We load pallets with cases by hand at the end of our packing lines and want to offer these sites, and others like them, a machine instead. We need a palletizing industrial robot arm; a separate controller cabinet is already available.

1. Volume: 300 a year.
2. Payload: 30 kg, gripper included. The tool face must also bear 900 N downward in an emergency stop.
3. Reach: 1750 mm from the base's turning axis to the tool's turning axis.
4. With the tool axis 1.2 m from the base axis, the tool face must travel from 250 to 1350 mm above the floor.
5. Cases stay level in every pose, and can be turned 180° either way.
6. It serves at least 300° around its base. A 90° swing at full load and full reach takes at most 1.5 s.
7. It works two shifts a day without pauses to cool.
8. When power fails it holds its load. When power returns it still knows its position.
9. Supply: three-phase 400 V. Installed motor power is at most 9350 W.
10. Mass: at most 300 kg, for our lifting gear.
11. Floor: four M20 anchors on a 345 mm square, already set at our sites.
12. Grippers: they fit ISO 9409-1-80-6-M8 and need one 8 mm air tube at 6 bar and a 12-pole M12 signal plug, both within reach of the tool.
13. The hall is dusty and its floor is washed. Water must not collect inside, and grease must not drip on the cases.
14. It works behind a fence, to ISO 10218-1.
15. Build cost: aim for 15,000 euros without the cabinet.

The designer's answer:

## What full reach asks of the joints

The worst pose has both arms level and in line. I split the reach into 125 mm from base axis to shoulder, 760 for the upper arm, 740 for the forearm and 130 from wrist pivot to tool axis. These add up to 1755, because the elbow opens to 175° only: with 125 at the wrist the arm would reach 1748.6 there. The shoulder stands 520 above the floor.

Estimated link masses are 27 kg for the upper arm, 24 for the forearm with its drive, 16 for levelling parts and 12 for the wrist. A wrist that stays level only translates, so its load acts at the pivot:

- Shoulder: (42 × 1.5 + 24 × 0.85 + 16 × 0.8 + 27 × 0.35) × 9.81 = about 1040 N m.
- Elbow: (42 × 0.74 + 3.5) × 9.81 = about 340 N m, where 3.5 kg m is the share of the forearm and its rod.
- Base: inertia is about 200 kg m², of which the payload is 30 × 1.75² = 92.

## Keeping the case level with four motors

| Choice | Taken | Alternative | Why it loses |
|---|---|---|---|
| Levelling | two parallelograms of rods | a fifth motor at the wrist | the four motors already use all 9350 W |
| Elbow drive | at the elbow | on the turntable, through a crank and rod | saves 15.8 × 9.81 × 0.76 = 118 N m at the shoulder, but adds a crank, a rod and their pivots |
| Shoulder | no balancer | spring or gas balancer | 1040 N m is within the drive's 1225, so its cost can be saved |
| Base drive | hollow reducer, motor beside it | motor in the middle | the cables would have to loop round the outside through 330° |

The cost aim settles the second and third rows.

A horn on the turntable, a triangle at the elbow and two rods carry the wrist's attitude back to the turntable. The short sides are 270 mm (rear) and 225 mm (top). Their angles keep both parallelograms away from dead centre. Within the working ranges, the rear rod's lever never falls below 270 × sin 158.5° = 99 mm, nor the top rod's below 225 × sin 20° = 77 mm.

The price is a limit on the forearm. It must stay between 35° above level and 100° below, whatever the shoulder does.

## Four drives against their loads

Ratings are motor torque × ratio × 0.85, or the reducer's own rating if that is less.

| Axis | Motor | Ratio | Rated / peak, N m | Needed, N m | Speed |
|---|---|---|---|---|---|
| Base | 2.4 kW | 119.4 | 780 / 2300 | see swing | 150°/s |
| Shoulder | 3.8 kW | 121 | 1225 / 3060 | 1040 held | 150°/s |
| Elbow | 2.4 kW | 121 | 412 / 1030 | 340 held | 148°/s |
| Tool | 0.75 kW | 51 | 104 / 310 | turns the case only | 300°/s |

At rated torque alone, a 90° swing takes 2 × √(1.57 × 200/780) = 1.27 s. It speeds up for half the way and slows for the rest, and stays just under full speed.

All four reducers are cycloidal, and their own bearings carry what they turn. The base ratio is a 24:78 gear pair ahead of a 36.75:1 hollow reducer.

Twenty-four M8 screws of class 12.9 hold the upper arm to its reducer. At 24 kN each and a friction of 0.15, the joint slips at 24 × 0.15 × 12 × (63 + 47) = 4750 N m, against a peak of 3060.

## Light beyond the shoulder, iron below it

Each kilogram at the wrist costs 9.81 × 1.5 = 15 N m at the shoulder, so the two arms and the wrist are aluminium. The base and turntable hardly load the arm's drives, so they are iron.

- **Base:** its deck is 15 mm thick and grows to 29 round the reducer's seat, with six ribs running down the drum.
- **Upper arm:** a closed box with 9 mm walls. Its bolted floors are 40 mm at the shoulder and 20 at the elbow. At 30 mm I estimate the shoulder's at about 60 MPa reversed, which is about all that A356 bears for 500 million cycles. Bending stress falls with the square of the thickness, so 40 mm bring it to 60 × (30/40)² = 34 MPa.
- **Forearm:** a box with 6 mm walls, the motor on one side and the reducer on the other.
- **Wrist:** a fork round the forearm's tip, on two tapered roller bearings.

| Pieces | Material | Process at 300 a year |
|---|---|---|
| Base, turntable, horn | cast iron | sand cast, milled |
| Triangle | ductile iron | sand cast, bored |
| Upper arm, forearm, wrist housing, cable hood | A356 | sand cast, milled |
| Centre gear, pinion | 16MnCr5 | turned, hobbed, case-hardened, ground |
| Elbow pin, wrist shaft, rod pins | 42CrMo4 | turned, hardened, ground |
| Rods, tool flange, sleeve, spacers, end washer | C45 | turned |
| Bearing caps | 6061-T6 | turned |
| Cable bush | acetal | turned |
| Connector plate, battery cover | DC01 | laser cut |
| Other flat covers | 5052-H32 | laser cut |
| Gaskets | NBR, foam | laser cut |

Sand casting keeps tooling cheap at this volume. It asks for about 2° of draft, 3 mm of stock on most machined faces, and openings that hold the cores. In the two arms, the openings under the covers do that last job.

## When an axis runs past its limit

Polyurethane buffers stand beyond the ranges of the base, shoulder and elbow, and beyond both limits of the forearm's angle. The hard case is the shoulder pushing the forearm onto the triangle's post while the elbow holds with its peak 1030 N m. At a lever of 106 mm the post takes 9.7 kN. With the shoulder at the front end of its range, and the payload's moment added, the rear rod then carries (1030 + 42 × 9.81 × 0.13)/0.099 = 10.9 kN.

I estimate 276 MPa at the post's root. The ductile iron EN-GJS-500-7 yields at 300 to 320, depending on thickness, which leaves too little. The post can grow only on the side away from the top rod, which passes close to it when the forearm points down. So the triangle is cast in EN-GJS-600-10, a ductile iron that yields at 450 to 470.

The buffers end a slow overrun only. A full-speed swing holds ½ × 200 × 2.62² = 690 J, which they are not meant to absorb. The cabinet's safety-rated axis limit must prevent that.

At full reach the elbow stands at 171°, 4° short of the end of its range. Past 165° it therefore opens at 10°/s at most, and the axis limit must watch that speed too. A stop within 0.3 s then takes 3° at most. Only the last 8 mm of reach are slowed by this.

## Ten lines through a turning base

Power, encoder, air and signal lines rise through a steel sleeve in the base reducer. A gland grips them below and a clamp grips them behind the shoulder. A weep tube leads from the gland down through the floor cover. The 485 mm between twists by 165/0.485 = 340° a metre, against the 360 that the cables must be bought for.

Six lines go on to the forearm, crossing the shoulder and elbow in loops of corrugated conduit. The gripper's air and signals end on a plate on the forearm.

Lip seals and O-rings close the grease rooms. The cup round the base reducer, the sleeve and the floor cover all drain outward.

## Putting it together and keeping it running

1. The base reducer with its centre gear goes into the turntable, which is lowered onto the base.
2. Sleeve, gland and base motor follow, then the shoulder drive and horn.
3. The upper arm is bolted on, then the forearm with its drive, then the elbow pin.
4. The wrist is built on the bench and hung on the forearm.
5. Triangle and rods go on. Each rod has one left-hand thread, so turning it levels the tool.
6. Cables, plugs and most covers come last.

The shoulder, elbow and wrist motors come out with their input gears. The board that takes the encoders' two backup cells sits behind a cover of its own. One M16 eyebolt lifts the robot.

## Check against the brief

| Need | Verdict |
|---|---|
| 300 a year | the processes suit it; the capacity of foundry, shop and assembly isn't shown and has to be planned |
| 30 kg payload | drives hold it: 1040 of 1225 and 340 of 412 N m; the torque to speed it up has still to be worked out for the shoulder and elbow; structure to be tested |
| 900 N in a stop | to be tested; the base bearing is estimated at 3.6 of the 4.9 kN m it bears briefly |
| Reach 1750 mm | met by geometry: with the elbow at 171°, 125 + 1495.4 + 130 = 1750.4; whether the cabinet stops the elbow within the 4° that are left is to be tested |
| Height at 1.2 m | met: from the floor up to 1507 mm |
| Level, 180° turn | met by geometry, ±360°; sag under load to be tested |
| 300° round the base | met: 330° |
| 90° in 1.5 s | 1.27 s by calculation; to be tested, since ramps lengthen with load |
| Two shifts | holding torques are below rated; heating over a cycle to be tested |
| Power failure | load met: brakes hold 20 × 121 = 2420 N m at the shoulder and 12 × 121 = 1452 at the elbow; position rests on the backup cells, which aren't in the model yet and must be added with their holders; their life at 0.4 mA has to be worked out from their capacity, then tested |
| 400 V, 9350 W | met: 9350 W |
| 300 kg | to be weighed: I aimed at 250 kg, but the estimates add up to about 272 |
| Anchors, services | met in size: 22 mm holes on the 345 mm square; an 8 mm air union for 10 bar and a 12-pole M12 socket, at most 350 mm from the middle of the tool face; whether the anchors already set bear the 3.6 kN m of a stop is to be asked of the buyer |
| Tool face | met: screws, dowel and 50 mm recess fit, and the rim is the standard's 100 mm across, since some grippers centre on it |
| Dust, water and grease | to be tested, but the covers on the arms and turntable have no gaskets in the model yet and must be sealed first |
| ISO 10218-1 | to be assessed together with the cabinet; the buyer has still to say whether it has the safety-rated axis limit, without which a full-speed overrun stays an open hazard |
| 15,000 euros | not costed; sand castings, no balancer and only four motors serve it |

The weakest places are the upper arm's shoulder floor and the triangle's post. Both need a load test first, since a break could drop the arm or tip the case.

design.py (build123d, millimetres) builds the pieces and their assembly, and ends with product, the parts list, where each made piece names the folder of its shop programs. Its other words: bodies: what moves as one, the first standing still; joins: how the copies of a body hold; joints: a tree, each at 0 in the pose drawn; loops: pins that close a linkage; couples: gears, screws, belts and cables; cables: drawn only; order: each copy with the way it comes from, and how far; show: about six seconds of the product at work; stands: false if it is held, hung or bolted down; mounted: what a wall, door or bench holds; carries: the load of its use; yearly: how many are made in a year; spec: the ratings, loads, sizes and flows of such a product; drives: what moves each axis; tools: tool points with their payload; unit: two parts of one bought reducer or screw. Part 1 of 5:

FILE: design.py
"""Four-axis palletizing robot, 30 kg, 1750 mm: elbow drive at the elbow, wrist kept level by two parallelograms."""

import math
from bisect import bisect
from collections import namedtuple
from functools import cache
from itertools import accumulate

from build123d import *


# ---------------------------------------------------------------- skeleton
SHOULDER_OUT, UPPER_ARM, FOREARM, FLANGE_OUT = 125, 760, 740, 130
SHOULDER_UP = 520
UPPER_ANGLE, FORE_ANGLE = 100, 10  # above level, as the robot stands
REAR_LINK, REAR_ANGLE = 270, 148.5  # short side of the rear parallelogram
TOP_LINK, TOP_ANGLE = 225, 55  # short side of the top parallelogram
REAR_ROD_Z, TOP_ROD_Z = 210, 140  # planes of the rods; a link's own z points to the side that they are on
BASE_RANGE, FLANGE_RANGE = 165, 360
LEAN_BACK, LEAN_FORWARD = 35, 100  # upper arm from upright
ELBOW_SHUT, ELBOW_OPEN = 35, 175  # between the two arms
FORE_UP, FORE_DOWN = 35, 100  # forearm from level; the top parallelogram would lie flat at 55 above and 125 below
OVERRUN = 2  # from the end of a range to its buffer


def polar(radius, angle, centre=(0, 0)):
    return centre[0] + radius * math.cos(math.radians(angle)), centre[1] + radius * math.sin(math.radians(angle))


def ring(count, circle, start=0, centre=(0, 0)):
    """Even places on a bolt circle."""
    return [polar(circle / 2, start + 360 * k / count, centre) for k in range(count)]


def grid(xs, ys):
    return [(x, y) for x in xs for y in ys]


def level(z, x=0, y=0):
    """A face that looks up."""
    return Plane((x, y, z), (1, 0, 0), (0, 0, 1))


def under(z, x=0, y=0):
    """A face that looks down."""
    return Plane((x, y, z), (1, 0, 0), (0, 0, -1))


def near(out, x=0, z=0):
    """An upright face that looks to the rods' side, so far out from the middle plane."""
    return Plane((x, -out, z), (1, 0, 0), (0, -1, 0))


def far(out, x=0, z=0):
    """An upright face that looks to the motors' side."""
    return Plane((x, out, z), (1, 0, 0), (0, 1, 0))


def flipped(spots):
    """The same places or corners, named on a face that looks the other way."""
    return [(spot[0], -spot[1], *spot[2:]) for spot in spots]


def slanted(angle, *spots):
    """Places or corners that are measured along and across a line at this angle."""
    return [(*polar(y, angle + 90, polar(x, angle)), *rest) for x, y, *rest in spots]


def radial(radius, angle, z, centre=(0, 0)):
    """A face that looks away from an axis along z."""
    return Plane((*polar(radius, angle, centre), z), (0, 0, 1), (*polar(1, angle), 0))


def flank(angle, spot, z, side, centre=(0, 0)):
    """A face at a place on a slanted line, that looks to the line's left (1) or right (-1)."""
    return Plane(Vector(*centre, z) + Vector(*slanted(angle, spot)[0]), (0, 0, 1), (*polar(side, angle + 90), 0))


SHOULDER = (SHOULDER_OUT, SHOULDER_UP)
ELBOW = polar(UPPER_ARM, UPPER_ANGLE, SHOULDER)
WRIST = polar(FOREARM, FORE_ANGLE, ELBOW)
REAR_PIVOT, TOP_PIVOT = polar(REAR_LINK, REAR_ANGLE), polar(TOP_LINK, TOP_ANGLE)
HORN_PIVOT = polar(REAR_LINK, REAR_ANGLE, SHOULDER)

# ---------------------------------------------------------------- shop sizes
STOCK, DRAFT, LEAD_IN, SLIP = 3, 2, 0.6, 0.04  # on cast faces; of sand moulds; at each seat's mouth; off each pilot
PITCH = {3: 0.5, 4: 0.7, 5: 0.8, 6: 1, 8: 1.25, 10: 1.5, 12: 1.75, 16: 2}  # ISO 261
CLEAR = {3: 3.4, 4: 4.5, 5: 5.5, 6: 6.6, 8: 9, 10: 11, 12: 13.5}  # ISO 273
HEAD = {3: 5.5, 4: 7, 5: 8.5, 6: 10, 8: 13, 10: 16, 12: 18}  # ISO 4762
POINT, JIG_POINT = 140, 118  # drills of the mill and of the radial drill
COVER_T = 2.5

# Holes go into their plane. thread: how deep it is tapped; sink: (diameter, depth) of a counterbore.
Holes = namedtuple("Holes", "plane spots d depth thread sink reamed point", defaults=(0, None, False, POINT))
# A stepped bore goes into its plane: (diameter, depth) for each step.
Seat = namedtuple("Seat", "plane steps")
# A milled slot goes into its plane too. It lies at an angle, and span gives the middles of its two round ends.
Slot = namedtuple("Slot", "plane angle span depth")
SLOT_W = 6


def tapped(plane, spots, size, thread):
    return Holes(plane, spots, size, thread + 3 * PITCH[size], thread)


def cleared(plane, spots, size, depth, sunk=0):
    return Holes(plane, spots, CLEAR[size], depth + 1, sink=(HEAD[size] + 1, sunk) if sunk else None)


# An encoder gets its zero again across the joint itself: by a diamond pin through two reamed holes that stand in line in the pose as drawn (axes 1 and 3),
# by a key in two keyways (axis 2), or by a pin through the bush of a gauge that sits on the tool flange's recess and dowel (axis 4).
def zero_hole(plane, depth, spot=(0, 0)):
    return Holes(plane, [spot], 6, depth, reamed=True)


# IEC 60072 servo flanges. lengths: winding, brake and encoder rooms; tail: diameters of the last two, if they are round.
Motor = namedtuple("Motor", "frame notch flange spigot spigot_h circle screw shaft shaft_l key end_screw lengths tail plug grams")
MOTOR_130 = Motor(130, 22, 12, 110, 5, 145, 8, 22, 57, 6, 8, (120, 35, 35), (110, 90), "power", 9500)
MOTOR_130L = MOTOR_130._replace(lengths=(174, 35, 32), tail=(106, 76), grams=13000)
MOTOR_80 = Motor(80, 13.5, 8, 70, 3, 90, 5, 19, 35, 6, 5, (72, 28, 20), None, "small power", 2900)
# Two-stage cycloidal reducers, measured back from the output face. case_bolts: (count, circle, size, first angle); out_bolts likewise.
# dowel: (diameter, length, circle, angle) of the pin that clocks the output; face_ring: middle diameter of the O-ring beside it.
Reducer = namedtuple("Reducer", "body flange length nose flange_at flange_t carrier bore quill case_bolts out_bolts dowel face_ring grams")
REDUCER_1 = Reducer(199, 250, 73, 6, 22, 22, 170, 78, 81, (14, 233, 10, 12), ((9, 142, 12, 20),), (10, 24, 142, 0), 124, 18000)
REDUCER_2 = Reducer(190, 221, 80, 10, 38, 18, 160, 53, 50, (16, 204, 8, 11.25), ((12, 126, 8, 0), (12, 94, 8, 0)), (8, 24, 126, 105), 63, 13900)
REDUCER_3 = Reducer(135, 159, 62, 8, 18, 14, 112, 38, 35, (16, 147, 6, 11.25), ((12, 92, 8, 15),), (6, 16, 92, 180), 48, 6300)
REDUCER_4 = Reducer(113, 133, 62, 2, 27, 12, 94, 33, 30, (16, 123, 5, 5), ((12, 66, 6, 15),), (6, 16, 80, 180), 43, 3800)
# The pilot centres an output, so its dowel is a diamond pin that only clocks it: two lands of this share of its diameter, SLIP under the hole, leave 0.08 of room toward the axis and away from it.
DIAMOND_LAND, DIAMOND_WAIST = 0.25, 0.7
DIAMOND_PRESS = 0.02  # its shank is so much over the hole: p6 in H7
RATIO_1, RATIO_2, RATIO_3, RATIO_4 = 36.75, 121, 121, 51
QUILL_GAP, QUILL_END, QUILL_NOSE = 8, 9, 10  # from the motor's face to its shaft's shoulder; wall that the end screw bears on; room for its head
SCREW_SEALS = {8: (8.7, 13, 1), 5: (5.7, 9, 1)}  # bonded seals under the end screws, which shut the way along the key
SEAL_1, SEAL_2, SEAL_3, SEAL_4 = (65, 85, 10), (50, 68, 8), (35, 52, 7), (30, 42, 7)  # DIN 3760
CORD, SQUEEZE, GROOVE_W = 2, 0.4, 2.7  # O-rings
PIVOT_BEARING = (35, 62, 18)  # ISO 355, 32007
SHIELD_T, SHIM = 0.3, (50, 0.5)  # sheet of the ring that keeps its grease in; bore and usual thickness of the DIN 988 shim that sets its preload
GEAR_BEARING, GEAR_BALL = (75, 95, 10), 5.5  # ISO 15, 61815: the centre gear stands on one in the reducer's carrier, and a second in the turntable holds it down
GEAR_PLAY, GEAR_ABUTMENT = 0.2, 88  # end play between the two; bore of the shoulder under the lower one
PLUGS = {"power": (23, 28, 54, 18), "small power": (17, 22, 34, 15), "signal": (15, 19, 28, 13)}  # thread, barrel, height and outlet of the angled plugs
SOCKET_H, SOCKET_THREAD = 15, 10
# Fittings that go through a plate, with a lock nut behind it: thread (pitch 1.5), width across flats, barrel, height outside, length inside, bore.
Fitting = namedtuple("Fitting", "thread across barrel height inside bore")
CONDUIT_FITTING, GLAND, HARNESS_GLAND = Fitting(40, 46, 43, 42, 10, 29), Fitting(32, 36, 35, 32, 10, 24), Fitting(50, 55, 54, 22, 8, 43)
UNION, TOOL_SOCKET = Fitting(16, 19, 14, 12, 18, 8), Fitting(16, 19, 12, 12, 14, 6)
FITTING_PITCH, FITTING_PLAY, FITTING_NUT_H = 1.5, 0.5, 5
CONDUIT_D, CONDUIT_GRIP, CONDUIT_END, LOOM_INSERT = 34.5, 20, (40, 36), (32, 12)  # NW29; how far it goes into a fitting; diameter and length of an end sleeve, and of the insert that grips the lines
INSERT_SQUEEZE = 0.7  # a side, so that the insert closes round the lines
# Each line's diameter, and its place (radius, angle) in the inserts of the harness, the loom, the forearm's hatch and the wrist's gland. The lines fill 49% of a conduit and 42% of the cable bush.
Line = namedtuple("Line", "d harness loom fore wrist", defaults=(None, None, None))
MOTOR_LINES = [Line(12, (13.7, 89)), Line(13.5, (12.8, 14)), Line(12, (13.7, 299), (8.3, 48)), Line(10, (15, 241), (9.3, 314), (6, 90), (3.75, 90))]
ENCODER_LINES = [Line(6, (17, 132)), Line(6, (17, 160)), Line(6, (2.1, 299), (11.2, 120)), Line(6, (8.4, 146), (11.2, 190), (9, 180), (6.25, 270))]
AIR_LINE, TOOL_LINE, WEEP_LINE = Line(8, (16, 195), (10.2, 243), (6, 270)), Line(6, (7.2, 204), (4.3, 160), (9, 0)), Line(6, (18.4, 335))
GATHERED = 0.8  # drawn together so far, the lines touch and a clamp grips them


def line_holes(run):
    """The holes (x, y, diameter) of an insert."""
    return [(*polar(*spot), line.d) for line in (*MOTOR_LINES, *ENCODER_LINES, AIR_LINE, TOOL_LINE, WEEP_LINE) if (spot := getattr(line, run))]


def case_spots(reducer):
    count, circle, _, start = reducer.case_bolts
    return ring(count, circle, start)


def out_spots(reducer):
    return [spot for count, circle, _, start in reducer.out_bolts for spot in ring(count, circle, start)]


def dowel_hole(plane, reducer, turn=0, flip=False):
    """The reamed hole that takes half of an output's dowel; turn: how far the link's own axes are turned against the carrier's."""
    d, length, circle, angle = reducer.dowel
    return Holes(plane, [polar(circle / 2, (turn - angle) if flip else (angle - turn))], d, length / 2 + 1.5, reamed=True)


def motor_spots(motor):
    return ring(4, motor.circle, 45)


def reducer_seat(reducer):
    """How far the case reaches into its housing, with room behind it."""
    return reducer.length - reducer.flange_at - reducer.flange_t + 2


def motor_seat(plane, motor, seal):
    """Spigot and lip seal of a motor that drives a reducer directly."""
    return Seat(plane, [(motor.spigot, motor.spigot_h + 1), (seal[1], QUILL_GAP + 1 + seal[2])])


def weep_slot(seat):
    """Under a motor that lies level: what gets past the lip seal runs out here, and not into the brake."""
    d, depth = seat.steps[0]
    return Slot(seat.plane, 90, (d / 2 - 5, d / 2 + 18), depth)


def input_bore(plane, seal, wall):
    """The way through for its input gear. It is bored together with the reducer's seat, and the motor's seat is then set out from it."""
    return Seat(plane, [(seal[1] - 6, wall + STOCK + 1)])


# ---------------------------------------------------------------- base
PLATE, PLATE_T, FOOT_H, FOOT_FROM, BASE_PARTING = 394, 25, 4, 80, 20
DRUM_R, DRUM_H, DRUM_WALL = 190, 188, 10
BUTTRESS = [(24, 196, 213), (70, 188, 210), (126, 152, 201), (168, 118, 192)]  # height, half width of the skirt, tip of the nose
NOSE_SWEEP = 0.23
BOX_HALF, BOX_H, BOX_CHAMFER, BOX_WALL, BOX_END, BOX_SLOPE = 109, 165, 14, 9, -342, 22
DECK_LOW, DECK_HIGH, DECK_BOSS = 110, 125, 188
DECK_RING, DECK_SWEEP = (106, 96), (135, 107)  # radius and underside of the thick ring round the reducer's seat, and of the place where it has run out into the deck
RIB_T, RIB_ANGLES, RIB_KNEE, RIB_FOOT = 10, (45, 90, 135, 225, 270, 315), (168, 84), 28  # ribs from that ring and down the drum's wall, four of them to the feet
DECK_UNDER, DECK_TOP, OUTPUT_1 = 106, 132, 128
ANCHORS, ANCHOR_D, JACK_AT = 345, 22, (141, 178)
GALLERY = (116, 2)  # diameter and depth of the room under the reducer that its grease drains from
FLOOR_D, FLOOR_UP, FLOOR_LUG, FLOOR_SPOTS = 372, 7.5, (20, 5, 20), ring(6, 346)  # the cover that closes the base from below; its lugs' diameter, foot and top
FLOOR_DRAIN = 8  # the weep tube ends in this hole, and the base drains round it
STOP_R, BASE_STOP_HALF, TABLE_STOP_HALF, STOP_Z = 205, 14, 22, 178
ZERO_1_AT, ZERO_1_BOSS = (-190, 0), (18, 192)  # in the base's stop lug; diameter and underside of the boss over it
BASE_BUFFER, ARM_BUFFER, BUFFER_STUD = (25, 12), (30, 8), 6  # diameter and height
SLEEVE_D, SLEEVE_BORE, SLEEVE_FLANGE, SLEEVE_FLANGE_T, SLEEVE_TOP = SEAL_1[0], 55, 96, 8, 280
SLEEVE_LIP = 10  # length of the thread for the harness gland
SLEEVE_LEAD = (2.5, 30)  # depth and angle of the cone that leads the sleeve's O-ring into the deck
BUSH_BORE, BUSH_L, BUSH_FLANGE, BUSH_FLARE = 44, 20, (62, 5), 7  # keeps the harness off the sleeve's mouth
PANEL_SIZE, PANEL_WINDOW, PANEL_T, GASKET_T, GASKET_SET = (192, 146), (166, 116), 4, 2, 0.3
PANEL_UP = 90
PANEL_FACE = Plane((BOX_END + (PANEL_UP - BASE_PARTING) * math.tan(math.radians(BOX_SLOPE)), 0, PANEL_UP), (0, -1, 0), (-math.cos(math.radians(BOX_SLOPE)), 0, math.sin(math.radians(BOX_SLOPE))))
PANEL_SPOTS = grid((-90, 90), (-48, 48)) + grid((0,), (-66, 66))
SOCKET_XS, SOCKET_SIZE, SOCKET_CUT, SOCKET_SPOTS = (-55, 19), (43, 93, 27), (35, 66), grid((-16, 16), (-41.5, 41.5))  # size 10B
LEVER_SPAN = (57, 106)  # over a socket's two locking levers
PANEL_DRAIN, PANEL_AIR, PANEL_TOOL = grid((67,), (-36, 0, 36))
BOX_DRAFT, BATTERY_X, BATTERY_UP = 1.2, -243, 84  # the cells have a cover of their own, on the motors' side of the box
BATTERY_FACE = Plane((BATTERY_X, BOX_HALF - (BATTERY_UP - BASE_PARTING) * math.tan(math.radians(BOX_DRAFT)), BATTERY_UP), (-1, 0, 0), (0, *polar(1, BOX_DRAFT)))
BATTERY_SIZE, BATTERY_WINDOW, BATTERY_SPOTS, FOAM_T, FOAM_SET = (90, 114), (64, 88), grid((-37, 37), (-49, 49)), 4, 1.3
BOARD_SIZE, BOARD_T, BOARD_SPOTS, STANDOFF_H = (58, 82), 1.6, grid((-24.5, 24.5), (-36, 36)), 12
CELLS_AT, BOARD_PLUG = grid((-10, 10), (-33,)), (0, 36)  # the plus pins of two holders for AA cells, and the plug of their lead
CELL_PEGS = [(x + a, y + b) for x, y in CELLS_AT for a, b in ((-6, 2.75), (6, 49.25))]
CLAMP_BORE, WRIST_CLIP_BORE, CLIP_T = 34, 16, 2  # DIN 3016 clips that grip the whole harness and the wrist motor's two cables


def clip_reach(bore):
    """From a clip's screw to the middle of its loop."""
    return bore / 2 + 10.5


BASE_TOP_SEAT = Seat(level(DECK_TOP), [(REDUCER_1.carrier, DECK_TOP - OUTPUT_1), (GALLERY[0], DECK_TOP - OUTPUT_1 + GALLERY[1]), (SLEEVE_D, DECK_TOP - DECK_UNDER + STOCK + 1)])
BASE_OUT_HOLES = cleared(under(DECK_UNDER), out_spots(REDUCER_1), 12, OUTPUT_1 - DECK_UNDER)
BASE_SLEEVE_HOLES = tapped(under(DECK_UNDER), ring(4, 82, 45), 6, 13)
BASE_ANCHOR_HOLES = Holes(level(PLATE_T), ring(4, ANCHORS * 2**0.5, 45), ANCHOR_D, PLATE_T + 1)
BASE_JACK_HOLES = Holes(level(PLATE_T), grid((-JACK_AT[0], JACK_AT[0]), (-JACK_AT[1], JACK_AT[1])), 16, PLATE_T + 6, PLATE_T + 4)  # for headless screws that level it, or jack it off its locating pins; it is lifted by the turntable
BASE_PIN_HOLES = Holes(under(0), [(-110, -178), (110, 178)], 12, 16, reamed=True)  # locate it on its bed plate
BASE_DOWEL_HOLE = dowel_hole(under(DECK_UNDER), REDUCER_1)._replace(depth=OUTPUT_1 - DECK_UNDER + 2)
BASE_GREASE_HOLE = Holes(under(DECK_UNDER), [polar(55, 160)], 8, OUTPUT_1 - DECK_UNDER, 12)  # into the gallery
BASE_TOOLING_HOLES = Holes(level(DECK_HIGH), ring(3, 280), 8, DECK_HIGH - DECK_SWEEP[1] + 7, DECK_HIGH - DECK_SWEEP[1] + 5)  # hold it on the mill, and are plugged afterwards
BASE_DRAIN_HOLE = Holes(radial(DRUM_R, 90, DECK_HIGH + 3), [(0, 0)], 8, 22)  # lets water out of the cup round the reducer
BASE_ZERO_HOLE = zero_hole(level(DRUM_H), 10, ZERO_1_AT)
BASE_FLOOR_HOLES = tapped(under(FLOOR_UP), FLOOR_SPOTS, 4, 8)
BASE_BATTERY_HOLES = Holes(BATTERY_FACE, BATTERY_SPOTS, 4, BOX_WALL + 4, BOX_WALL + 2)
BASE_EARTH_HOLE = tapped(Plane((*polar(84, 160), DECK_UNDER), (*polar(1, 60), 0), (0, 0, -1)), [(0, 0)], 6, 12)  # on a bare, machined face
BASE_PANEL_HOLES = tapped(PANEL_FACE, PANEL_SPOTS, 5, 9)
BASE_BUFFER_HOLES = [tapped(side(BASE_STOP_HALF, -STOP_R, STOP_Z), [(0, 0)], BUFFER_STUD, 10) for side in (near, far)]

# ---------------------------------------------------------------- turntable
RIM_R, RIM_LOW, TABLE_TOP = 222, 192, 274
TABLE_FACE = OUTPUT_1 + REDUCER_1.flange_at + REDUCER_1.flange_t
HOUSING_R, HOUSING_FACE, HOUSING_BACK, WEB_FACE, WEB_WALL = 140, 88, 5, 84, 10
OUTPUT_2, MOTOR_2_FACE = 120, 8
CASE_2_SEAT = OUTPUT_2 - REDUCER_2.flange_at - REDUCER_2.flange_t
MODULE, GEAR_TEETH, PINION_TEETH, BACKLASH = 2, 78, 24, 0.16
MOTOR_1_AT, MOTOR_1_FACE = polar(MODULE * (GEAR_TEETH + PINION_TEETH) / 2, 102), 278
GEAR_LOW, GEAR_W, GEAR_SHOULDER, GEAR_BORE, GEAR_PILOT, GEAR_PILOT_L, SUN_FLANGE = 222, 18, 3, 68, 74, 5, 112
GEAR_ROOF = GEAR_LOW + GEAR_W + GEAR_SHOULDER
GEAR_SPOTS = ring(6, 98)
PINION_W, PINION_HUB, PINION_L, END_WASHER = 21, 38, MOTOR_130.shaft_l - QUILL_GAP + 0.5, (32, 6)
PINION_FLOOR, PINION_SUMP = 201, (82, 9)  # floor of the pinion's room; size and wall of the boss under it
JUNCTION_FACE, HORN_SEAT = 213, 312
JUNCTION = [(-146, 234, 5), (75, 234, 5), (86, 269, 8), (110, 282, 8), (116, 316, 6), (23, 339, 6), (-13, 309, 6), (-146, 309, 5)]
JUNCTION_SPOTS = [(-139, 241), (69, 241), (108, 310), (25, 331), (-12, 301), (-139, 301)]
JUNCTION_PLUG_AT, BLANK_HOLE = (-90, 269), 25
COLUMN_FRONTS = [(WEB_FACE, 7, (96, 100, 175)), (WEB_FACE - 6, 3.6, (130, 134, 200)), (55, 1.9, (171, 174, 227)), (25, 0.8, (194, 197, 238)), (0, 0, (199, 202, 242))]  # out, inset, front at three heights
COLUMN_HEIGHTS = (208, 315, 415)
GUSSET, GUSSET_T = [(88, 216, 3), (180, 216, 3), (180, 325, 3), (226, 420, 3), (150, 420, 3), (88, 268, 3)], 16  # ties the front cheek and the housing to the gear case
GUSSET_DRAIN = (20, 158, 224)  # diameter and place of the arch at its foot, which drains the column
HAUNCH, HAUNCH_FACE = [(-64, 408), (34, 441), (34, 480), (-64, 480)], 3  # where the column's rear flange runs into the housing; the harness passes its face
LUG_T, STOP_ROOT, STOP_TIP = 24, 124, 168  # the arm's stop lug; where the two blocks that it meets rise from the housing, and where they end
# Each block's striking face lies flat against its buffer, and is as long as the buffer is wide.
FRONT_STOP = [polar(STOP_ROOT, -54), (*polar(156, -54), 3), (*polar(166, -37), 120), *slanted(90 - LEAN_FORWARD - OVERRUN, (STOP_TIP, -LUG_T / 2 - ARM_BUFFER[1], 2), (STOP_ROOT, -LUG_T / 2 - ARM_BUFFER[1]))]
REAR_STOP = [*slanted(90 + LEAN_BACK, (STOP_ROOT, LUG_T / 2 + ARM_BUFFER[1]), (STOP_TIP, LUG_T / 2 + ARM_BUFFER[1], 3)), (*polar(166, 145), 3), polar(STOP_ROOT, 150)]  # its draft leaves half a degree of overrun, and the horn is 1.5 further on
HORN_SPOTS = grid((-132, -58), (-137, -114))
HORN_DOWELS, HORN_PINS = grid((-120, -70), (-170,)), (8, 26)  # a round dowel places the horn, and a diamond pin turns it square; both are caught between the floors of their holes
ZERO_2_ANGLE, ZERO_2_LEAN = -39, 20  # the keyway in the front stop block, and how far the arm leans back when its own stands in line with it
CLIP_X, CLIP_ZS, CLIP_FACE, CLIP_EAR_W = 18, (590, 675), 11, 24  # an ear behind the rear stop block carries the harness clamp, and the conduit's end above it
LIFT_OUT, LIFT_SEAT = 26, 36  # the eyebolt's place, over the centre of gravity, and the seat of its collar
GREASE_FLOOR = 14  # of the shoulder's grease room


def on_housing(radius, angle, out):
    """A face that looks away from the shoulder's axis."""
    return Plane(near(0, *SHOULDER).location * radial(radius, angle, out).location)


TABLE_SEAT_1 = Seat(under(TABLE_FACE), [(REDUCER_1.body, reducer_seat(REDUCER_1))])
TABLE_GEAR_SEAT = Seat(under(GEAR_ROOF), [(GEAR_BEARING[1], GEAR_BEARING[2] + GEAR_PLAY), (SEAL_1[1], GEAR_BEARING[2] + 4 + SEAL_1[2]), (SLEEVE_D + 7, MOTOR_1_FACE + 9 - GEAR_ROOF)])
TABLE_CASE_1_HOLES = tapped(under(TABLE_FACE), case_spots(REDUCER_1), 10, 21)
TABLE_MOTOR_1_SEAT = Seat(level(MOTOR_1_FACE, *MOTOR_1_AT), [(MOTOR_130.spigot + 2 * GROOVE_W, CORD - SQUEEZE), (MOTOR_130.spigot, MOTOR_130.spigot_h + 1)])
TABLE_MOTOR_1_HOLES = tapped(TABLE_MOTOR_1_SEAT.plane, motor_spots(MOTOR_130), 8, 15)
TABLE_SEAT_2 = Seat(near(HOUSING_FACE, *SHOULDER), [(REDUCER_2.flange + 1, HOUSING_FACE - CASE_2_SEAT), (REDUCER_2.body, HOUSING_FACE - CASE_2_SEAT + reducer_seat(REDUCER_2))])
TABLE_CASE_2_HOLES = tapped(near(CASE_2_SEAT, *SHOULDER), case_spots(REDUCER_2), 8, 20)
TABLE_INPUT_BORE = input_bore(near(GREASE_FLOOR, *SHOULDER), SEAL_2, GREASE_FLOOR + MOTOR_2_FACE)
TABLE_MOTOR_2_SEAT = motor_seat(far(MOTOR_2_FACE, *SHOULDER), MOTOR_130L, SEAL_2)
TABLE_MOTOR_2_HOLES = tapped(TABLE_MOTOR_2_SEAT.plane, motor_spots(MOTOR_130L), 8, 15)
TABLE_WEEP = weep_slot(TABLE_MOTOR_2_SEAT)
MOTOR_2_PAD = MOTOR_130L.frame + 8
TABLE_COVER_HOLES = tapped(near(JUNCTION_FACE), JUNCTION_SPOTS, 4, 10)
TABLE_HORN_HOLES = tapped(level(HORN_SEAT), HORN_SPOTS, 10, 18)
TABLE_DOWEL_HOLES = Holes(level(HORN_SEAT), HORN_DOWELS, 8, 13, reamed=True)
TABLE_TOOLING_HOLES = Holes(level(221), [polar(195, a) for a in (25, 55, 140, 172)], 6.6, 22)  # hold it on the mill
TABLE_HOSE_HOLE = Holes(near(WEB_FACE + 1), [(-118, 267)], 20, WEB_WALL + 3)  # from the column into the junction box
TABLE_CLIP_HOLES = tapped(far(CLIP_FACE), flipped(grid((CLIP_X,), CLIP_ZS)), 6, 12)
TABLE_OUTLET = Holes(Plane((66, -178, 330), (0, 1, 0), polar(1, 76)[:1] + (0,) + polar(1, 76)[1:]), [(0, 0)], BLANK_HOLE, 18)
TABLE_GREASE_HOLES = [Holes(on_housing(HOUSING_R + 2, 80, 26), [(0, 0)], 8, 62, 12), Holes(level(TABLE_TOP), [polar(72, 18)], 8, 20, 12)]
# The robot hangs upright from one DIN 580 eyebolt M16, good for 700 kg, with the upper arm 20 degrees forward and the elbow shut; the anchors go in while it hangs.
TABLE_LIFT_HOLE = tapped(level(SHOULDER_UP + HOUSING_R, SHOULDER_OUT, -LIFT_OUT), [(0, 0)], 16, 30)
TABLE_SLING_HOLE = tapped(on_housing(HOUSING_R + 2, 115, 28), [(0, 0)], 12, 23)  # for the eyebolt that the bare turntable is lifted by
TABLE_ZERO_HOLE = zero_hole(under(ZERO_1_BOSS[1]), 27, ZERO_1_AT)
TABLE_KEYWAY = Slot(near(HOUSING_FACE + 2, *SHOULDER), ZERO_2_ANGLE, (STOP_ROOT - 2, STOP_TIP + 2), 5)
TABLE_EARTH_HOLE = tapped(Plane(Pos(205.8, 34, 337) * Rot(0, 110, 0) * Rot(-4, 0, 0)), [(0, 0)], 5, 9)  # on the front of the cheek, for a bonding strap

# ---------------------------------------------------------------- horn, about its pivot
HORN_BACK, HORN_FACE, HORN_FLOOR, HORN_LEDGE, BOSS_R = 150, 190, 166, 148, 27
HORN_FOOT = (-43, 63, HORN_SEAT - HORN_PIVOT[1], 40, 102, 196)  # from x, to x, underside, height, from z, to z
HORN_EDGES = [(-312, -45, 58), (-215, -57, 29), (-120, -58, 18), (-30, -34, 24), (0, -19, 24)]  # height, rear edge, front edge
HORN_RIB, HORN_MIDDLE = 8, [(-312, 7), (-215, -9), (-120, -12), (-30, -2)]
HORN_BOLT_HOLES = cleared(Plane((-HORN_PIVOT[0], HORN_FOOT[2] + HORN_FOOT[3], 0), (1, 0, 0), (0, 1, 0)), HORN_SPOTS, 10, HORN_FOOT[3])
HORN_DOWEL_HOLES = Holes(Plane((-HORN_PIVOT[0], HORN_FOOT[2], 0), (1, 0, 0), (0, -1, 0)), flipped(HORN_DOWELS), 8, 13, reamed=True)

# ---------------------------------------------------------------- rods, their ends and pins
ROD_D, ROD_THREAD, ROD_PITCH, ROD_ENGAGED, ROD_SHOULDER, ROD_FLATS = 28, 20, 1.5, 47, 103, (24, 120, 142)  # the last three from the eye's middle; one end is left-handed, so that turning a rod levels the flange
EYE_D, EYE_W, BALL_D, BALL_W, EYE_SHANK, EYE_HEX, EYE_L = 50, 18, 35, 25, 27.5, 30, 77  # ISO 12240-4, series K
EYE_FLOOR, ROD_NUT_H, PIN_NUT_H = 37, 18, 16  # where the eye's thread ends; ISO 8673; DIN 985
PIN_D, PIN_THREAD, STUB_THREAD, PIN_PILOT, PIN_STUB, PIN_COLLAR, PIN_FLATS, PIN_END = 20, 16, 12, 6, 24, (30, 7.5), 27, 53
RELIEF_W = 3.5
PIN_STAND = PIN_COLLAR[1] + BALL_W / 2  # from a boss to its rod's plane


def pin_seat(plane, depth):
    """Pilot bore and thread for a rod pin."""
    return Seat(plane, [(PIN_D, PIN_PILOT + 1)]), Holes(plane, [(0, 0)], STUB_THREAD, depth + 6, depth)


HORN_PIN_SEAT, HORN_PIN_HOLE = pin_seat(level(HORN_FACE), 28)

# The forearm has a lug in front and a tail behind. A post on the upper arm ends the elbow's range, and one on the triangle keeps the top parallelogram from lying flat.
FORE_LUG = (120, 149, 26, 75)  # from x, to x, half width and top
FORE_TAIL = (174, 185, 118)  # from angle, to angle, and radius
LINK_BUFFER, LUG_AT, TAIL_AT, POST_HEIGHT, POST_TIP, POST_DRAFT = (25, 6), 128, 106, 64, 53, 1.2
# The directions of the forearm when its lug meets a post, and of the tail's face when that does; way: 1 if the lug comes anticlockwise.
Post = namedtuple("Post", "lug tail way centre")
ARM_POST = Post(180 + ELBOW_SHUT - OVERRUN, ELBOW_OPEN + OVERRUN + FORE_TAIL[1] - 180, -1, (UPPER_ARM, 0))
ZERO_3_AT, ZERO_3_EAR = (116, 191), (20, 48)  # radius and angle of the zero hole in the arm's post; width and height of the forearm's ear that it stands over
TRIANGLE_POST = Post(FORE_UP + OVERRUN, FORE_TAIL[0] - FORE_DOWN - OVERRUN, 1, (0, 0))


def post_corners(post):
    front, back = post.way * (FORE_LUG[2] + LINK_BUFFER[1]), -post.way * LINK_BUFFER[1]
    return slanted(post.lug, (89, front, 3), (LUG_AT + 12, front, 3), (LUG_AT + 12, front + post.way * 20, 6)) + slanted(post.tail, (TAIL_AT + 16, back, 6), (TAIL_AT - 12, back, 3))


def post_holes(post):
    faces = ((post.lug, (LUG_AT, post.way * (FORE_LUG[2] + LINK_BUFFER[1])), -post.way), (post.tail, (TAIL_AT, -post.way * LINK_BUFFER[1]), post.way))
    return [tapped(flank(angle, spot, POST_HEIGHT, side, post.centre), [(0, 0)], BUFFER_STUD, 10) for angle, spot, side in faces]


# ---------------------------------------------------------------- upper arm, along x from the shoulder
ARM_PARTING, ARM_WALL, HUB_R, HEAD_R = 112, 9, 114, 71
ARM_ROWS = [(x, y0, y1, z0, z1, n, ARM_PARTING) for x, y0, y1, z0, z1, n in [
    (-HUB_R, -HUB_R, HUB_R, 93, 156, (7, 6)), (14, -113, 113, 93, 156, (7, 6)), (64, -102, 101, 93, 158, (6, 6)), (120, -85, 86, 93, 162, (5, 6)),
    (190, -68, 73, 93, 164, (4, 6)), (260, -59, 69, 92, 164, (4, 7)), (445, -57, 67, 92, 164, (4, 7)), (540, -57, 66, 85, 163, (4, 7)),
    (620, -61, 65, 79, 159, (4, 7)), (690, -67, 68, 78, 141, (4, 7)), (745, -HEAD_R, HEAD_R, 80, 128, (5, 6)), (UPPER_ARM + HEAD_R, -HEAD_R, HEAD_R, 82, 125, (5, 6))]]
ARM_ROOM = (128, 612)
SKIRT_R, SKIRT_FACE, HUB_FLOOR, HUB_SEAT, HUB_SEAT_D = 118, 92, 152, 160, 176
HEAD_FACE, OUTPUT_3, HEAD_FLOOR, PIN_FLANGE, PIN_FLANGE_T = 80, 86, 120, 112, 14
ARM_MIDDLE = 5  # the arm bows back by so much
HOOD_AT, HOOD_SIZE, HOOD_SEAT, HOOD_TOP, HOOD_H, HOOD_FLANGE, HOOD_WALL = 346, (168, 136), 178, (128, 76), 33, 4, 4
HOOD_STOCK, HOOD_WINDOW, HOOD_SPOTS = 2, 50, grid((-77, 77), (-61, 61))
HOOD_RECESS = (132, 100), 10  # size and depth, under the hood
LID_AT, LID_SIZE, LID_SEAT, LID_WINDOW = 366, (272, 132), 90, 60  # the windows are round and small, so that the arm stays a closed box
LID_SPOTS, LID_PORTS = grid((-120, -40, 40, 120), (-56, 56)), grid((-70, 81), (0,))
SADDLE_SPAN, SADDLE_W, SADDLE_T, SADDLE_BORE = 44, 14, 1.5, 16  # DIN 1597
ARM_SADDLES, SADDLE_PAD, SADDLE_PAD_TOP = (249, 447), (22, 84), 168
GROMMET_HOLE = 32
LUG_SPAN, LUG_ROOT, LUG_TIP, LUG_BUFFER = (143, 213), 102, 60, (158, 76)  # the shoulder's stop lug on the arm's inner side, and its buffers' place and height
KEY_PAD = (131, 22, 16)  # reach, width and height of the pad on the skirt that has the arm's keyway
SHOULDER_WASHER = (8.4, 15, 1.6)  # ISO 7092

ARM_HUB_SEAT = Seat(under(SKIRT_FACE), [(2 * SKIRT_R - 14, 8), (REDUCER_2.body + 6, OUTPUT_2 - REDUCER_2.nose + 3 - SKIRT_FACE), (REDUCER_2.carrier, OUTPUT_2 - SKIRT_FACE)])
ARM_HUB_HOLES = cleared(level(HUB_SEAT), slanted(-UPPER_ANGLE, *out_spots(REDUCER_2)), 8, HUB_SEAT - OUTPUT_2)
ARM_DOWEL_HOLES = [dowel_hole(under(OUTPUT_2), REDUCER_2, UPPER_ANGLE, True), dowel_hole(under(OUTPUT_3, UPPER_ARM), REDUCER_3, 0, True)]
ARM_GREASE_HOLE = Holes(level(HUB_SEAT), [(0, 0)], 8, HUB_SEAT - OUTPUT_2 + 1, 12)
HEAD_MIDDLE = (OUTPUT_3 + HEAD_FLOOR - PIN_FLANGE_T) / 2
ARM_VENT_HOLES = [Holes(radial(HEAD_R, 0, HEAD_MIDDLE, (UPPER_ARM, 0)), [(0, 0)], 8, HEAD_R, 14), Holes(under(OUTPUT_3, UPPER_ARM), [(0, 0)], 10, HEAD_MIDDLE - OUTPUT_3 + 4)]  # from the middle of the elbow's output to the head's end
ARM_KEYWAY = Slot(under(ARM_PARTING - KEY_PAD[2]), 90 + ZERO_2_LEAN - ZERO_2_ANGLE, (SKIRT_R + 5, KEY_PAD[0] + 2), KEY_PAD[2] + 1)
ARM_ZERO_HOLE = zero_hole(under(POST_TIP, *polar(*ZERO_3_AT, ARM_POST.centre)), 10)
ARM_HEAD_SEAT = Seat(under(HEAD_FACE, UPPER_ARM), [(REDUCER_3.carrier, OUTPUT_3 - HEAD_FACE)])
ARM_PIN_SEAT = Seat(level(HEAD_FLOOR, UPPER_ARM), [(PIN_FLANGE, PIN_FLANGE_T)])
ARM_HEAD_HOLES = cleared(level(HEAD_FLOOR - PIN_FLANGE_T, UPPER_ARM), out_spots(REDUCER_3), 8, HEAD_FLOOR - PIN_FLANGE_T - OUTPUT_3)
ARM_HOOD_HOLES = tapped(level(HOOD_SEAT, HOOD_AT, ARM_MIDDLE), HOOD_SPOTS, 4, 10)
ARM_LID_HOLES = tapped(under(LID_SEAT, LID_AT, ARM_MIDDLE), LID_SPOTS, 4, 10)
SADDLE_SPOTS = grid((0,), (-SADDLE_SPAN / 2, SADDLE_SPAN / 2))
ARM_SADDLE_HOLES = [Holes(level(SADDLE_PAD_TOP, x, ARM_MIDDLE), SADDLE_SPOTS, 5, 18, 16) for x in ARM_SADDLES]
ARM_TOOLING_HOLES = Holes(level(HOOD_SEAT - HOOD_RECESS[1], LID_AT + LID_PORTS[0][0], ARM_MIDDLE), grid((0,), (-20, 20)), 6.6, 20)  # with two saddle holes, they hold it on the mill
ARM_BUFFER_HOLES = [tapped(flank(0, (LUG_BUFFER[0], side * LUG_T / 2), LUG_BUFFER[1], side), [(0, 0)], BUFFER_STUD, 10) for side in (-1, 1)]
ARM_POST_HOLES = post_holes(ARM_POST)
HOOD_SADDLE_HOLES = Holes(level(HOOD_H), SADDLE_SPOTS, 5, 13, 11)
HOOD_BOLT_HOLES = cleared(level(HOOD_FLANGE), HOOD_SPOTS, 4, HOOD_FLANGE)

# ---------------------------------------------------------------- triangle, about the elbow
TRIANGLE_BACK, TRIANGLE_FACE, TRIANGLE_RIM, TRIANGLE_HUB = 168, 188, 193, (122, 188)
CAP_D, CAP_T, CAP_SPIGOT, CAP_POCKET = 82, 8, 4, 52
CAP_SPOTS, CAP_PORTS = ring(6, 72, 30), ring(2, 44, 97)
BEARING_LOW, BEARING_GAP, PIN_SHOULDER = 126, 10, 46
LOCK_NUT, LOCK_PITCH = (30, 44, 10.5), 1.5  # GUK 6
BEARING_HIGH = BEARING_LOW + PIVOT_BEARING[2] + BEARING_GAP
NUT_LOW = BEARING_HIGH + PIVOT_BEARING[2]
REAR_BOSS, TOP_BOSS = (166, REAR_ROD_Z - PIN_STAND), (TOP_ROD_Z + PIN_STAND, 195)
TRIANGLE_EDGES = [((-30, -22), (-120, 62), (-232, 120)), ((-232, 165), (-40, 171), (123, 206)), ((149, 172), (82, 85), (36, -12))]  # three hollow arcs
TRIANGLE_WINDOWS = [[(-172, 134, 4), (-33, 52, 7), (-14, 56, 6), (-30, 138, 8)], [(18, 60, 6), (40, 62, 7), (102, 164, 5), (4, 141, 8)]]
TRIANGLE_PAD = (-46, 155, 42, 50, 197)  # middle, size and top of the pad for a hose bracket
TRIANGLE_EYE = (-20, 182, 16)  # place and diameter of the boss on its top edge
TRIANGLE_FIN = (52, 125, 18, 126)  # angle, length, thickness and underside of the rib from the hub to the post
TRIANGLE_PARTING = (TRIANGLE_BACK + TRIANGLE_FACE) / 2
PIN_COVER_D, PIN_COVER_T, PIN_COVER_SPOTS = 44, 2, ring(3, 33, 60)

TRIANGLE_FRONT_SEAT = Seat(level(TRIANGLE_HUB[1]), [(PIVOT_BEARING[1], TRIANGLE_HUB[1] - BEARING_HIGH), (PIVOT_BEARING[1] - 6, TRIANGLE_HUB[1] - BEARING_HIGH + BEARING_GAP + 1)])
TRIANGLE_BACK_SEAT = Seat(under(TRIANGLE_HUB[0]), [(PIVOT_BEARING[1], BEARING_HIGH - BEARING_GAP - TRIANGLE_HUB[0])])
TRIANGLE_CAP_HOLES = tapped(TRIANGLE_FRONT_SEAT.plane, CAP_SPOTS, 4, 10)
TRIANGLE_REAR_SEAT, TRIANGLE_REAR_HOLE = pin_seat(level(REAR_BOSS[1], *REAR_PIVOT), 28)
TRIANGLE_TOP_SEAT, TRIANGLE_TOP_HOLE = pin_seat(under(TOP_BOSS[0], *TOP_PIVOT), 35)
TRIANGLE_COVER_SEAT = Seat(level(TOP_BOSS[1], *TOP_PIVOT), [(PIN_COVER_D + 1, 4)])
TRIANGLE_COVER_HOLES = tapped(level(TOP_BOSS[1] - 4, *TOP_PIVOT), PIN_COVER_SPOTS, 3, 8)
TRIANGLE_PAD_HOLES = Holes(level(TRIANGLE_PAD[4], *TRIANGLE_PAD[:2]), grid((-12, 12), (-10, 10)), 5, 31, 12)
TRIANGLE_EYE_HOLE = tapped(Plane((*TRIANGLE_EYE[:2], TRIANGLE_PARTING), (1, 0, 0), (0, 1, 0)), [(0, 0)], 8, 15)  # takes an eyebolt when the triangle is lifted; a screw keeps it clean
TRIANGLE_POST_HOLES = post_holes(TRIANGLE_POST)

# ---------------------------------------------------------------- forearm, along x from the elbow
FORE_WALL, ROOT_R, TIP_R, TIP_HALF = 6, 96, 39, 44
FORE_ROWS = [(x, y0, y1, z0, z1, 5, 0) for x, y0, y1, z0, z1 in [
    (-ROOT_R, -ROOT_R, ROOT_R, -26, 50), (12, -94, 98, -26, 50), (65, -81, 101, -27, 50), (132, -62, 99, -40, 50), (247, -38, 92, -47, 49), (359, -22, 83, -46, 47),
    (468, -17, 73, -45, 45), (575, -20, 62, -43, 43), (679, -31, 49, -41, 41), (730, -38, 41, -41, 41), (FOREARM + TIP_R, -TIP_R, TIP_R, -41, 41)]]
FORE_ROOM = (86, 696)
BELL_R, BELL_FACE, FORE_FLOOR, MOTOR_3_FACE = 89, 76, 0.5, -30
FORE_EAR = (143, -66, 9)
FORE_SADDLES, FORE_PADS = [(138, 102), (554, 68)], [(226, 97), (471, 76)]  # along the top edge, with their heights
FORE_SADDLE_PAD, FORE_PAD = (22, 68), (26, 44)
FORE_PAD_RIB = (16, 19)  # width and depth of a rib inside each pad, which keeps its threads blind
Port = namedtuple("Port", "at size window spots")
HATCH_SEAT = -50
HATCH_PORT, OUTLET_PORT = Port((232, 27), (96, 62), (68, 42), grid((-41, 41), (-22, 22))), Port((565, 20), (136, 62), (108, 42), grid((-61, 61), (-22, 22)))
FORE_PORTS = (HATCH_PORT, OUTLET_PORT)
OUTLET_TOOL, OUTLET_AIR, OUTLET_GLAND = grid((36, 8, -28), (0,))  # the gripper's signals and air, and the way out to the wrist motor
FORE_FLANGE_SEAT = OUTPUT_3 - REDUCER_3.flange_at - REDUCER_3.flange_t

FORE_SEAT = Seat(level(BELL_FACE), [(REDUCER_3.flange + 1, BELL_FACE - FORE_FLANGE_SEAT), (REDUCER_3.body, BELL_FACE - FORE_FLANGE_SEAT + reducer_seat(REDUCER_3))])
FORE_CASE_HOLES = tapped(level(FORE_FLANGE_SEAT), case_spots(REDUCER_3), 6, 18)
FORE_INPUT_BORE = input_bore(level(FORE_FLOOR), SEAL_3, FORE_FLOOR - MOTOR_3_FACE)
FORE_MOTOR_SEAT = motor_seat(under(MOTOR_3_FACE), MOTOR_130, SEAL_3)
FORE_WEEP = weep_slot(FORE_MOTOR_SEAT)
FORE_MOTOR_HOLES = tapped(FORE_MOTOR_SEAT.plane, motor_spots(MOTOR_130), 8, 20)
FORE_TIP_SEAT = Seat(level(TIP_HALF, FOREARM), [(PIVOT_BEARING[0], 2 * TIP_HALF + STOCK + 1)])
FORE_HATCH_HOLES = [tapped(under(HATCH_SEAT, *port.at), port.spots, 4, 9) for port in FORE_PORTS]
FORE_TOOLING_HOLES = Holes(level(42), [FORE_EAR[:2], (FOREARM - 34, 0)], 6.6, 85)  # the second, inside the fork, holds it on the mill
FORE_SADDLE_HOLES = [Holes(Plane((x, y, 0), (1, 0, 0), (0, 1, 0)), SADDLE_SPOTS, 5, 22, 19) for x, y in FORE_SADDLES]
FORE_PAD_HOLES = [tapped(Plane((x, y, 0), (1, 0, 0), (0, 1, 0)), grid((0,), (-12, 12)), 5, 10) for x, y in FORE_PADS]
FORE_CLIP_HOLES = tapped(under(-27), [(-80, 0)], 6, 12)
FORE_SET_HOLE = Holes(Plane((FOREARM, TIP_R, 0), (1, 0, 0), (0, 1, 0)), [(0, 0)], 8, 26, 24)
FORE_GREASE_HOLE = Holes(radial(ROOT_R - 0.5, -105, 10), [(0, 0)], 8, 42, 13)
FORE_ZERO_ANGLE = ZERO_3_AT[1] + UPPER_ANGLE - FORE_ANGLE
FORE_ZERO_HOLE = zero_hole(level(ZERO_3_EAR[1]), ZERO_3_EAR[1] + 2, polar(ZERO_3_AT[0], FORE_ZERO_ANGLE))

# ---------------------------------------------------------------- wrist, upright about its pivot
EAR_IN, EAR_OUT, CUP_R, CUP_LOW, CUP_TOP, MOTOR_4_FACE = 46, 72, 71, -62, -4, -8
SPACER_D, SPACER_T = 44, EAR_OUT - CAP_SPIGOT - SHIM[1] - PIVOT_BEARING[2] - SHIELD_T - TIP_HALF
OUTPUT_4 = CUP_LOW - REDUCER_4.flange_at - REDUCER_4.flange_t
WRIST_BOSS = (60, TOP_ROD_Z - PIN_STAND)

FRAME_IN = 60  # from the flange's axis: the motor goes in from above
FRAME_ROWS = [(-14, 8, 70, 118, 70), (45, 20, 72, 78, 68), (100, 69, 77, 54, 69), (148, 92, 88, 41, 70), (182, 108, 103, 24, 72)]  # height, rear end, outer face, sweep round the motor, radius there
FRAME_WINDOW = [(36, -5, 1), (168, -5, 26), (150, 85, 60), (126, 166, 17), (92, 88, 80), (36, 34, 4)]
MOTOR_4_RECESS, CUP_ROOF = 114, -28
TOOL_D, TOOL_T, TOOL_RECESS, TOOL_CIRCLE, TOOL_PILOT = 100, 16, (50, 6), 80, 4  # ISO 9409-1-80-6-M8

WRIST_SEAT = Seat(under(CUP_LOW, FLANGE_OUT), [(REDUCER_4.body, reducer_seat(REDUCER_4) - 1)])
WRIST_CASE_HOLES = tapped(WRIST_SEAT.plane, case_spots(REDUCER_4), 5, 15)
WRIST_INPUT_BORE = input_bore(under(CUP_ROOF, FLANGE_OUT), SEAL_4, MOTOR_4_FACE - CUP_ROOF - STOCK)
WRIST_MOTOR_SEAT = motor_seat(level(MOTOR_4_FACE, FLANGE_OUT), MOTOR_80, SEAL_4)
WRIST_MOTOR_HOLES = tapped(WRIST_MOTOR_SEAT.plane, motor_spots(MOTOR_80), 5, 10)
WRIST_EAR_SEATS = [Seat(side(EAR_OUT), [(PIVOT_BEARING[1], EAR_OUT - EAR_IN + 2)]) for side in (near, far)]
WRIST_CAP_HOLES = [tapped(seat.plane, CAP_SPOTS, 4, 10) for seat in WRIST_EAR_SEATS]
WRIST_PIN_SEAT, WRIST_PIN_HOLE = pin_seat(near(WRIST_BOSS[1], *TOP_PIVOT), 28)
WRIST_GREASE_HOLE = Holes(radial(CUP_R, 80, -33, (FLANGE_OUT, 0)), [(0, 0)], 8, 28, 12)
ZERO_4_ANGLE = 2.5 * 360 / REDUCER_4.case_bolts[0] - REDUCER_4.case_bolts[3]  # midway between two case screws
WRIST_ZERO_HOLE = zero_hole(radial(CUP_R, ZERO_4_ANGLE, -50, (FLANGE_OUT, 0)), 8)._replace(point=JIG_POINT)
WRIST_CLIP_HOLE = tapped(far(EAR_OUT + CAP_T + 6, 52, -28), [(0, 0)], 6, 12)
WRIST_STRIPS, WRIST_STRIP_FACE = (61, 115), 75
WRIST_STRIP_HOLES = tapped(near(WRIST_STRIP_FACE), grid(WRIST_STRIPS, (-15, -29)), 4, 6)
TOOL_BOLT_HOLES = cleared(level(TOOL_T), out_spots(REDUCER_4), 6, TOOL_T, 7)
TOOL_THREAD_HOLES = Holes(level(TOOL_T), ring(6, TOOL_CIRCLE, 30), 8, TOOL_T + 4, TOOL_T + 3)
TOOL_DOWEL_HOLE = Holes(level(TOOL_T), [(TOOL_CIRCLE / 2, 0)], 8, 10, reamed=True)
TOOL_CLOCK_HOLE = dowel_hole(under(0), REDUCER_4, 0, True)
TOOL_VENT_HOLE = Holes(level(TOOL_T - TOOL_RECESS[1]), [(0, 0)], 8, TOOL_T + 2, TOOL_T + 1)
CAP_PORT_HOLES = Holes(level(CAP_T), CAP_PORTS, 5, CAP_T + 4, CAP_T + 2)  # the elbow's bearings are greased through these
CAP_BOLT_HOLES, ELBOW_CAP_HOLES = cleared(level(CAP_T), CAP_SPOTS, 4, CAP_T), cleared(level(CAP_T), CAP_SPOTS, 4, CAP_T, 4.4)
ELBOW_PIN_HOLES = cleared(level(PIN_FLANGE_T), out_spots(REDUCER_3), 8, PIN_FLANGE_T, 8.5)
SLEEVE_HOLES = cleared(under(-SLEEVE_FLANGE_T), BASE_SLEEVE_HOLES.spots, 6, SLEEVE_FLANGE_T)
GEAR_HOLES = cleared(level(GEAR_W), GEAR_SPOTS, 6, GEAR_W, 7)
GEAR_JACK_HOLES = Holes(level(GEAR_W), ring(2, 104, 90), 6, GEAR_W + 4, GEAR_W + 2)  # for the screws that lift it off its pilot


# ================================================================ sketches and tools that the pieces share
def outline(corners, plane=Plane.XY, inset=0.0):
    """A face through corners (x, y) or (x, y, radius), drawn in by inset all round."""
    points = [Vector(c[0], c[1]) for c in corners]
    turn = math.copysign(1, sum(a.cross(b).Z for a, b in zip(points, points[1:] + points[:1])))
    bends = []
    for k, corner in enumerate(corners):
        back, on = (points[k - 1] - points[k]).normalized(), (points[(k + 1) % len(points)] - points[k]).normalized()
        half, bisector = math.radians(back.get_angle(on)) / 2, (back + on).normalized()
        convex = turn * math.copysign(1, on.cross(back).Z)
        at = points[k] + bisector * (convex * inset / math.sin(half))
        radius = max(corner[2] - convex * inset, 0.5) if len(corner) > 2 and corner[2] else 0
        leg = radius / math.tan(half)
        bends.append([at + back * leg, at + bisector * (radius / math.sin(half) - radius), at + on * leg] if radius else [at])
    edges = []
    for bend, following in zip(bends, bends[1:] + bends[:1]):
        edges += [Edge.make_three_point_arc(*bend)] if len(bend) > 1 else []
        edges.append(Edge.make_line(bend[-1], following[0]))
    return plane * Face(Wire(edges))


def oblong(size, radius, centre=(0, 0)):
    """The corners of a rectangle, rounded if a radius is given."""
    return [(centre[0] + i * size[0] / 2, centre[1] + j * size[1] / 2, radius) for i, j in ((-1, -1), (1, -1), (1, 1), (-1, 1))]


def turned(profile, plane=Plane.XY):
    """The solid of a profile (radius, height) about the plane's normal."""
    return plane * Solid.revolve(outline(profile, Plane.XZ), 360, Axis.Z)


def barrel(d, low, high, plane=Plane.XY, bore=0):
    return turned([(bore / 2, low), (d / 2, low), (d / 2, high), (bore / 2, high)], plane)


def boss(d, height, plane, edge=2, draft=DRAFT):
    """A drafted round boss that stands on the plane; d is its size at the top."""
    return turned([(0, 0), (d / 2 + height * math.tan(math.radians(draft)), 0), (d / 2, height, edge), (0, height)], plane)


def pad(corners, plane, height, edge=0, draft=DRAFT):
    """A drafted pad that stands on the plane with these corners, its top edge rounded."""
    face = outline(corners, plane)
    face = face if face.normal_at().dot(plane.z_dir) > 0 else outline(corners[::-1], plane)
    solid = Solid.extrude_taper(face, plane.z_dir * height, draft) if draft else Solid.extrude(face, plane.z_dir * height)
    return solid.fillet(edge, solid.faces().sort_by(Axis(plane.origin, plane.z_dir))[-1].edges()) if edge else solid


def slab(corners, plane, height):
    return pad(corners, plane, height, draft=0)


def drills(*groups, above=4):
    """The room that each hole takes, with its thread, counterbore and the drill's point."""
    tools = []
    for holes in groups:
        core = (holes.d - PITCH[holes.d] if holes.thread else holes.d) / 2
        profile = [(0, -holes.depth - core / math.tan(math.radians(holes.point / 2))), (core, -holes.depth)]
        wide = (holes.d, holes.thread) if holes.thread else holes.sink
        profile += [(core, -wide[1]), (wide[0] / 2, -wide[1]), (wide[0] / 2, above)] if wide else [(core, above)]
        tool = turned([*profile, (0, above)])
        tools += [tool.moved(holes.plane.location * Pos(x, y)) for x, y in holes.spots]
    return tools


def bores(*seats, above=STOCK + 1):
    """The room that each stepped bore takes, with a lead-in at every step."""
    tools = []
    for seat in seats:
        profile, top = [(0, above), (seat.steps[0][0] / 2 + LEAD_IN, above)], 0
        for d, depth in seat.steps:
            profile += [(d / 2 + LEAD_IN, -top), (d / 2, -top - LEAD_IN), (d / 2, -depth)]
            top = depth
        tools.append(turned([*profile, (0, -top)], seat.plane))
    return tools


def slotted(slot, above=2):
    """The room that a slot takes."""
    with BuildPart() as room:
        with BuildSketch(slot.plane.offset(above)):
            SlotCenterPoint(polar(sum(slot.span) / 2, slot.angle), polar(slot.span[1], slot.angle), SLOT_W)
        extrude(amount=-above - slot.depth)
    return room.part


def faced(plane, d, above=STOCK + 1):
    """The stock that comes off a round face."""
    return barrel(d, 0, above, plane)


def section(x, y0, y1, z0, z1, n, mid, slope):
    """The outline across X at x: y0 to y1 wide at height mid, z0 to z1 high. n: 2 an ellipse, 6 nearly square. Both halves lean in from mid by slope."""
    y, half, edges = (y0 + y1) / 2, (y1 - y0) / 2, []
    for high, power in zip((z1 - mid, z0 - mid), n):
        lean = min(slope * abs(high), 0.6 * half)
        turns = [k * math.pi / 400 for k in range(401)]
        rise = [abs(math.sin(t)) ** (2 / power) if 0 < k < 400 else 0 for k, t in enumerate(turns)]
        fine = [Vector(x, y + (half - lean * r) * math.copysign(abs(math.cos(t)) ** (2 / power), math.cos(t)), mid + high * r) for t, r in zip(turns, rise)]
        run = [0, *accumulate((b - a).length for a, b in zip(fine, fine[1:]))]
        spots = [(bisect(run, s := run[-1] * k / 16) - 1, s) for k in range(1, 16)]
        points = [fine[0], *(fine[i] + (fine[i + 1] - fine[i]) * ((s - run[i]) / (run[i + 1] - run[i])) for i, s in spots), fine[-1]]
        ways = [Vector(0, -lean, way * high).normalized() * (run[-1] / 16) for way in (1, -1)]
        edges.append(Edge.make_spline(points, ways, parameters=list(range(17)), scale=False))
    return Wire(edges)


def barrel_end(row, depth):
    """Rows that close a link's end as a barrel about z."""
    x, y0, y1, z0, z1, n, mid = row
    y, rows = (y0 + y1) / 2, []
    for f in (0.12, 0.2, 0.3, 0.4, 0.5, 0.6, 0.7, 0.8, 0.87, 0.93, 0.97, 0.99, 1):
        fz = 1 - (1 - f) ** 4 * 1.1
        rows.append((x + depth * (1 - math.sqrt(1 - f * f)), y + (y0 - y) * f, y + (y1 - y) * f, mid + (z0 - mid) * fz, mid + (z1 - mid) * fz, n, mid))
    return rows


def even(rows, count):
    """Rows at even steps, on curves that pass through the given ones and never overshoot them."""
    flat = [(*r[:5], *(r[5] if isinstance(r[5], tuple) else (r[5], r[5])), r[6]) for r in rows]
    steps = [math.hypot(b[0] - a[0], max(abs(v - u) for u, v in zip(a[1:5], b[1:5]))) for a, b in zip(flat, flat[1:])]
    rates = [[(v - u) / h for u, v in zip(a, b)] for a, b, h in zip(flat, flat[1:], steps)]
    slopes = [rates[0], *([2 * p * q / (p + q) if p * q > 0 else 0 for p, q in zip(a, b)] for a, b in zip(rates, rates[1:])), rates[-1]]
    out = []
    for i in range(count):
        s, k = i * sum(steps) / (count - 1), 0
        while k < len(steps) - 1 and s > steps[k]:
            s, k = s - steps[k], k + 1
        t, h = s / steps[k], steps[k]
        r = [(1 + 2 * t) * (1 - t) ** 2 * a + t * (1 - t) ** 2 * h * p + t * t * (3 - 2 * t) * b + t * t * (t - 1) * h * q for a, b, p, q in zip(flat[k], flat[k + 1], slopes[k], slopes[k + 1])]
        out.append((*r[:5], (r[5], r[6]), r[7]))
    return out
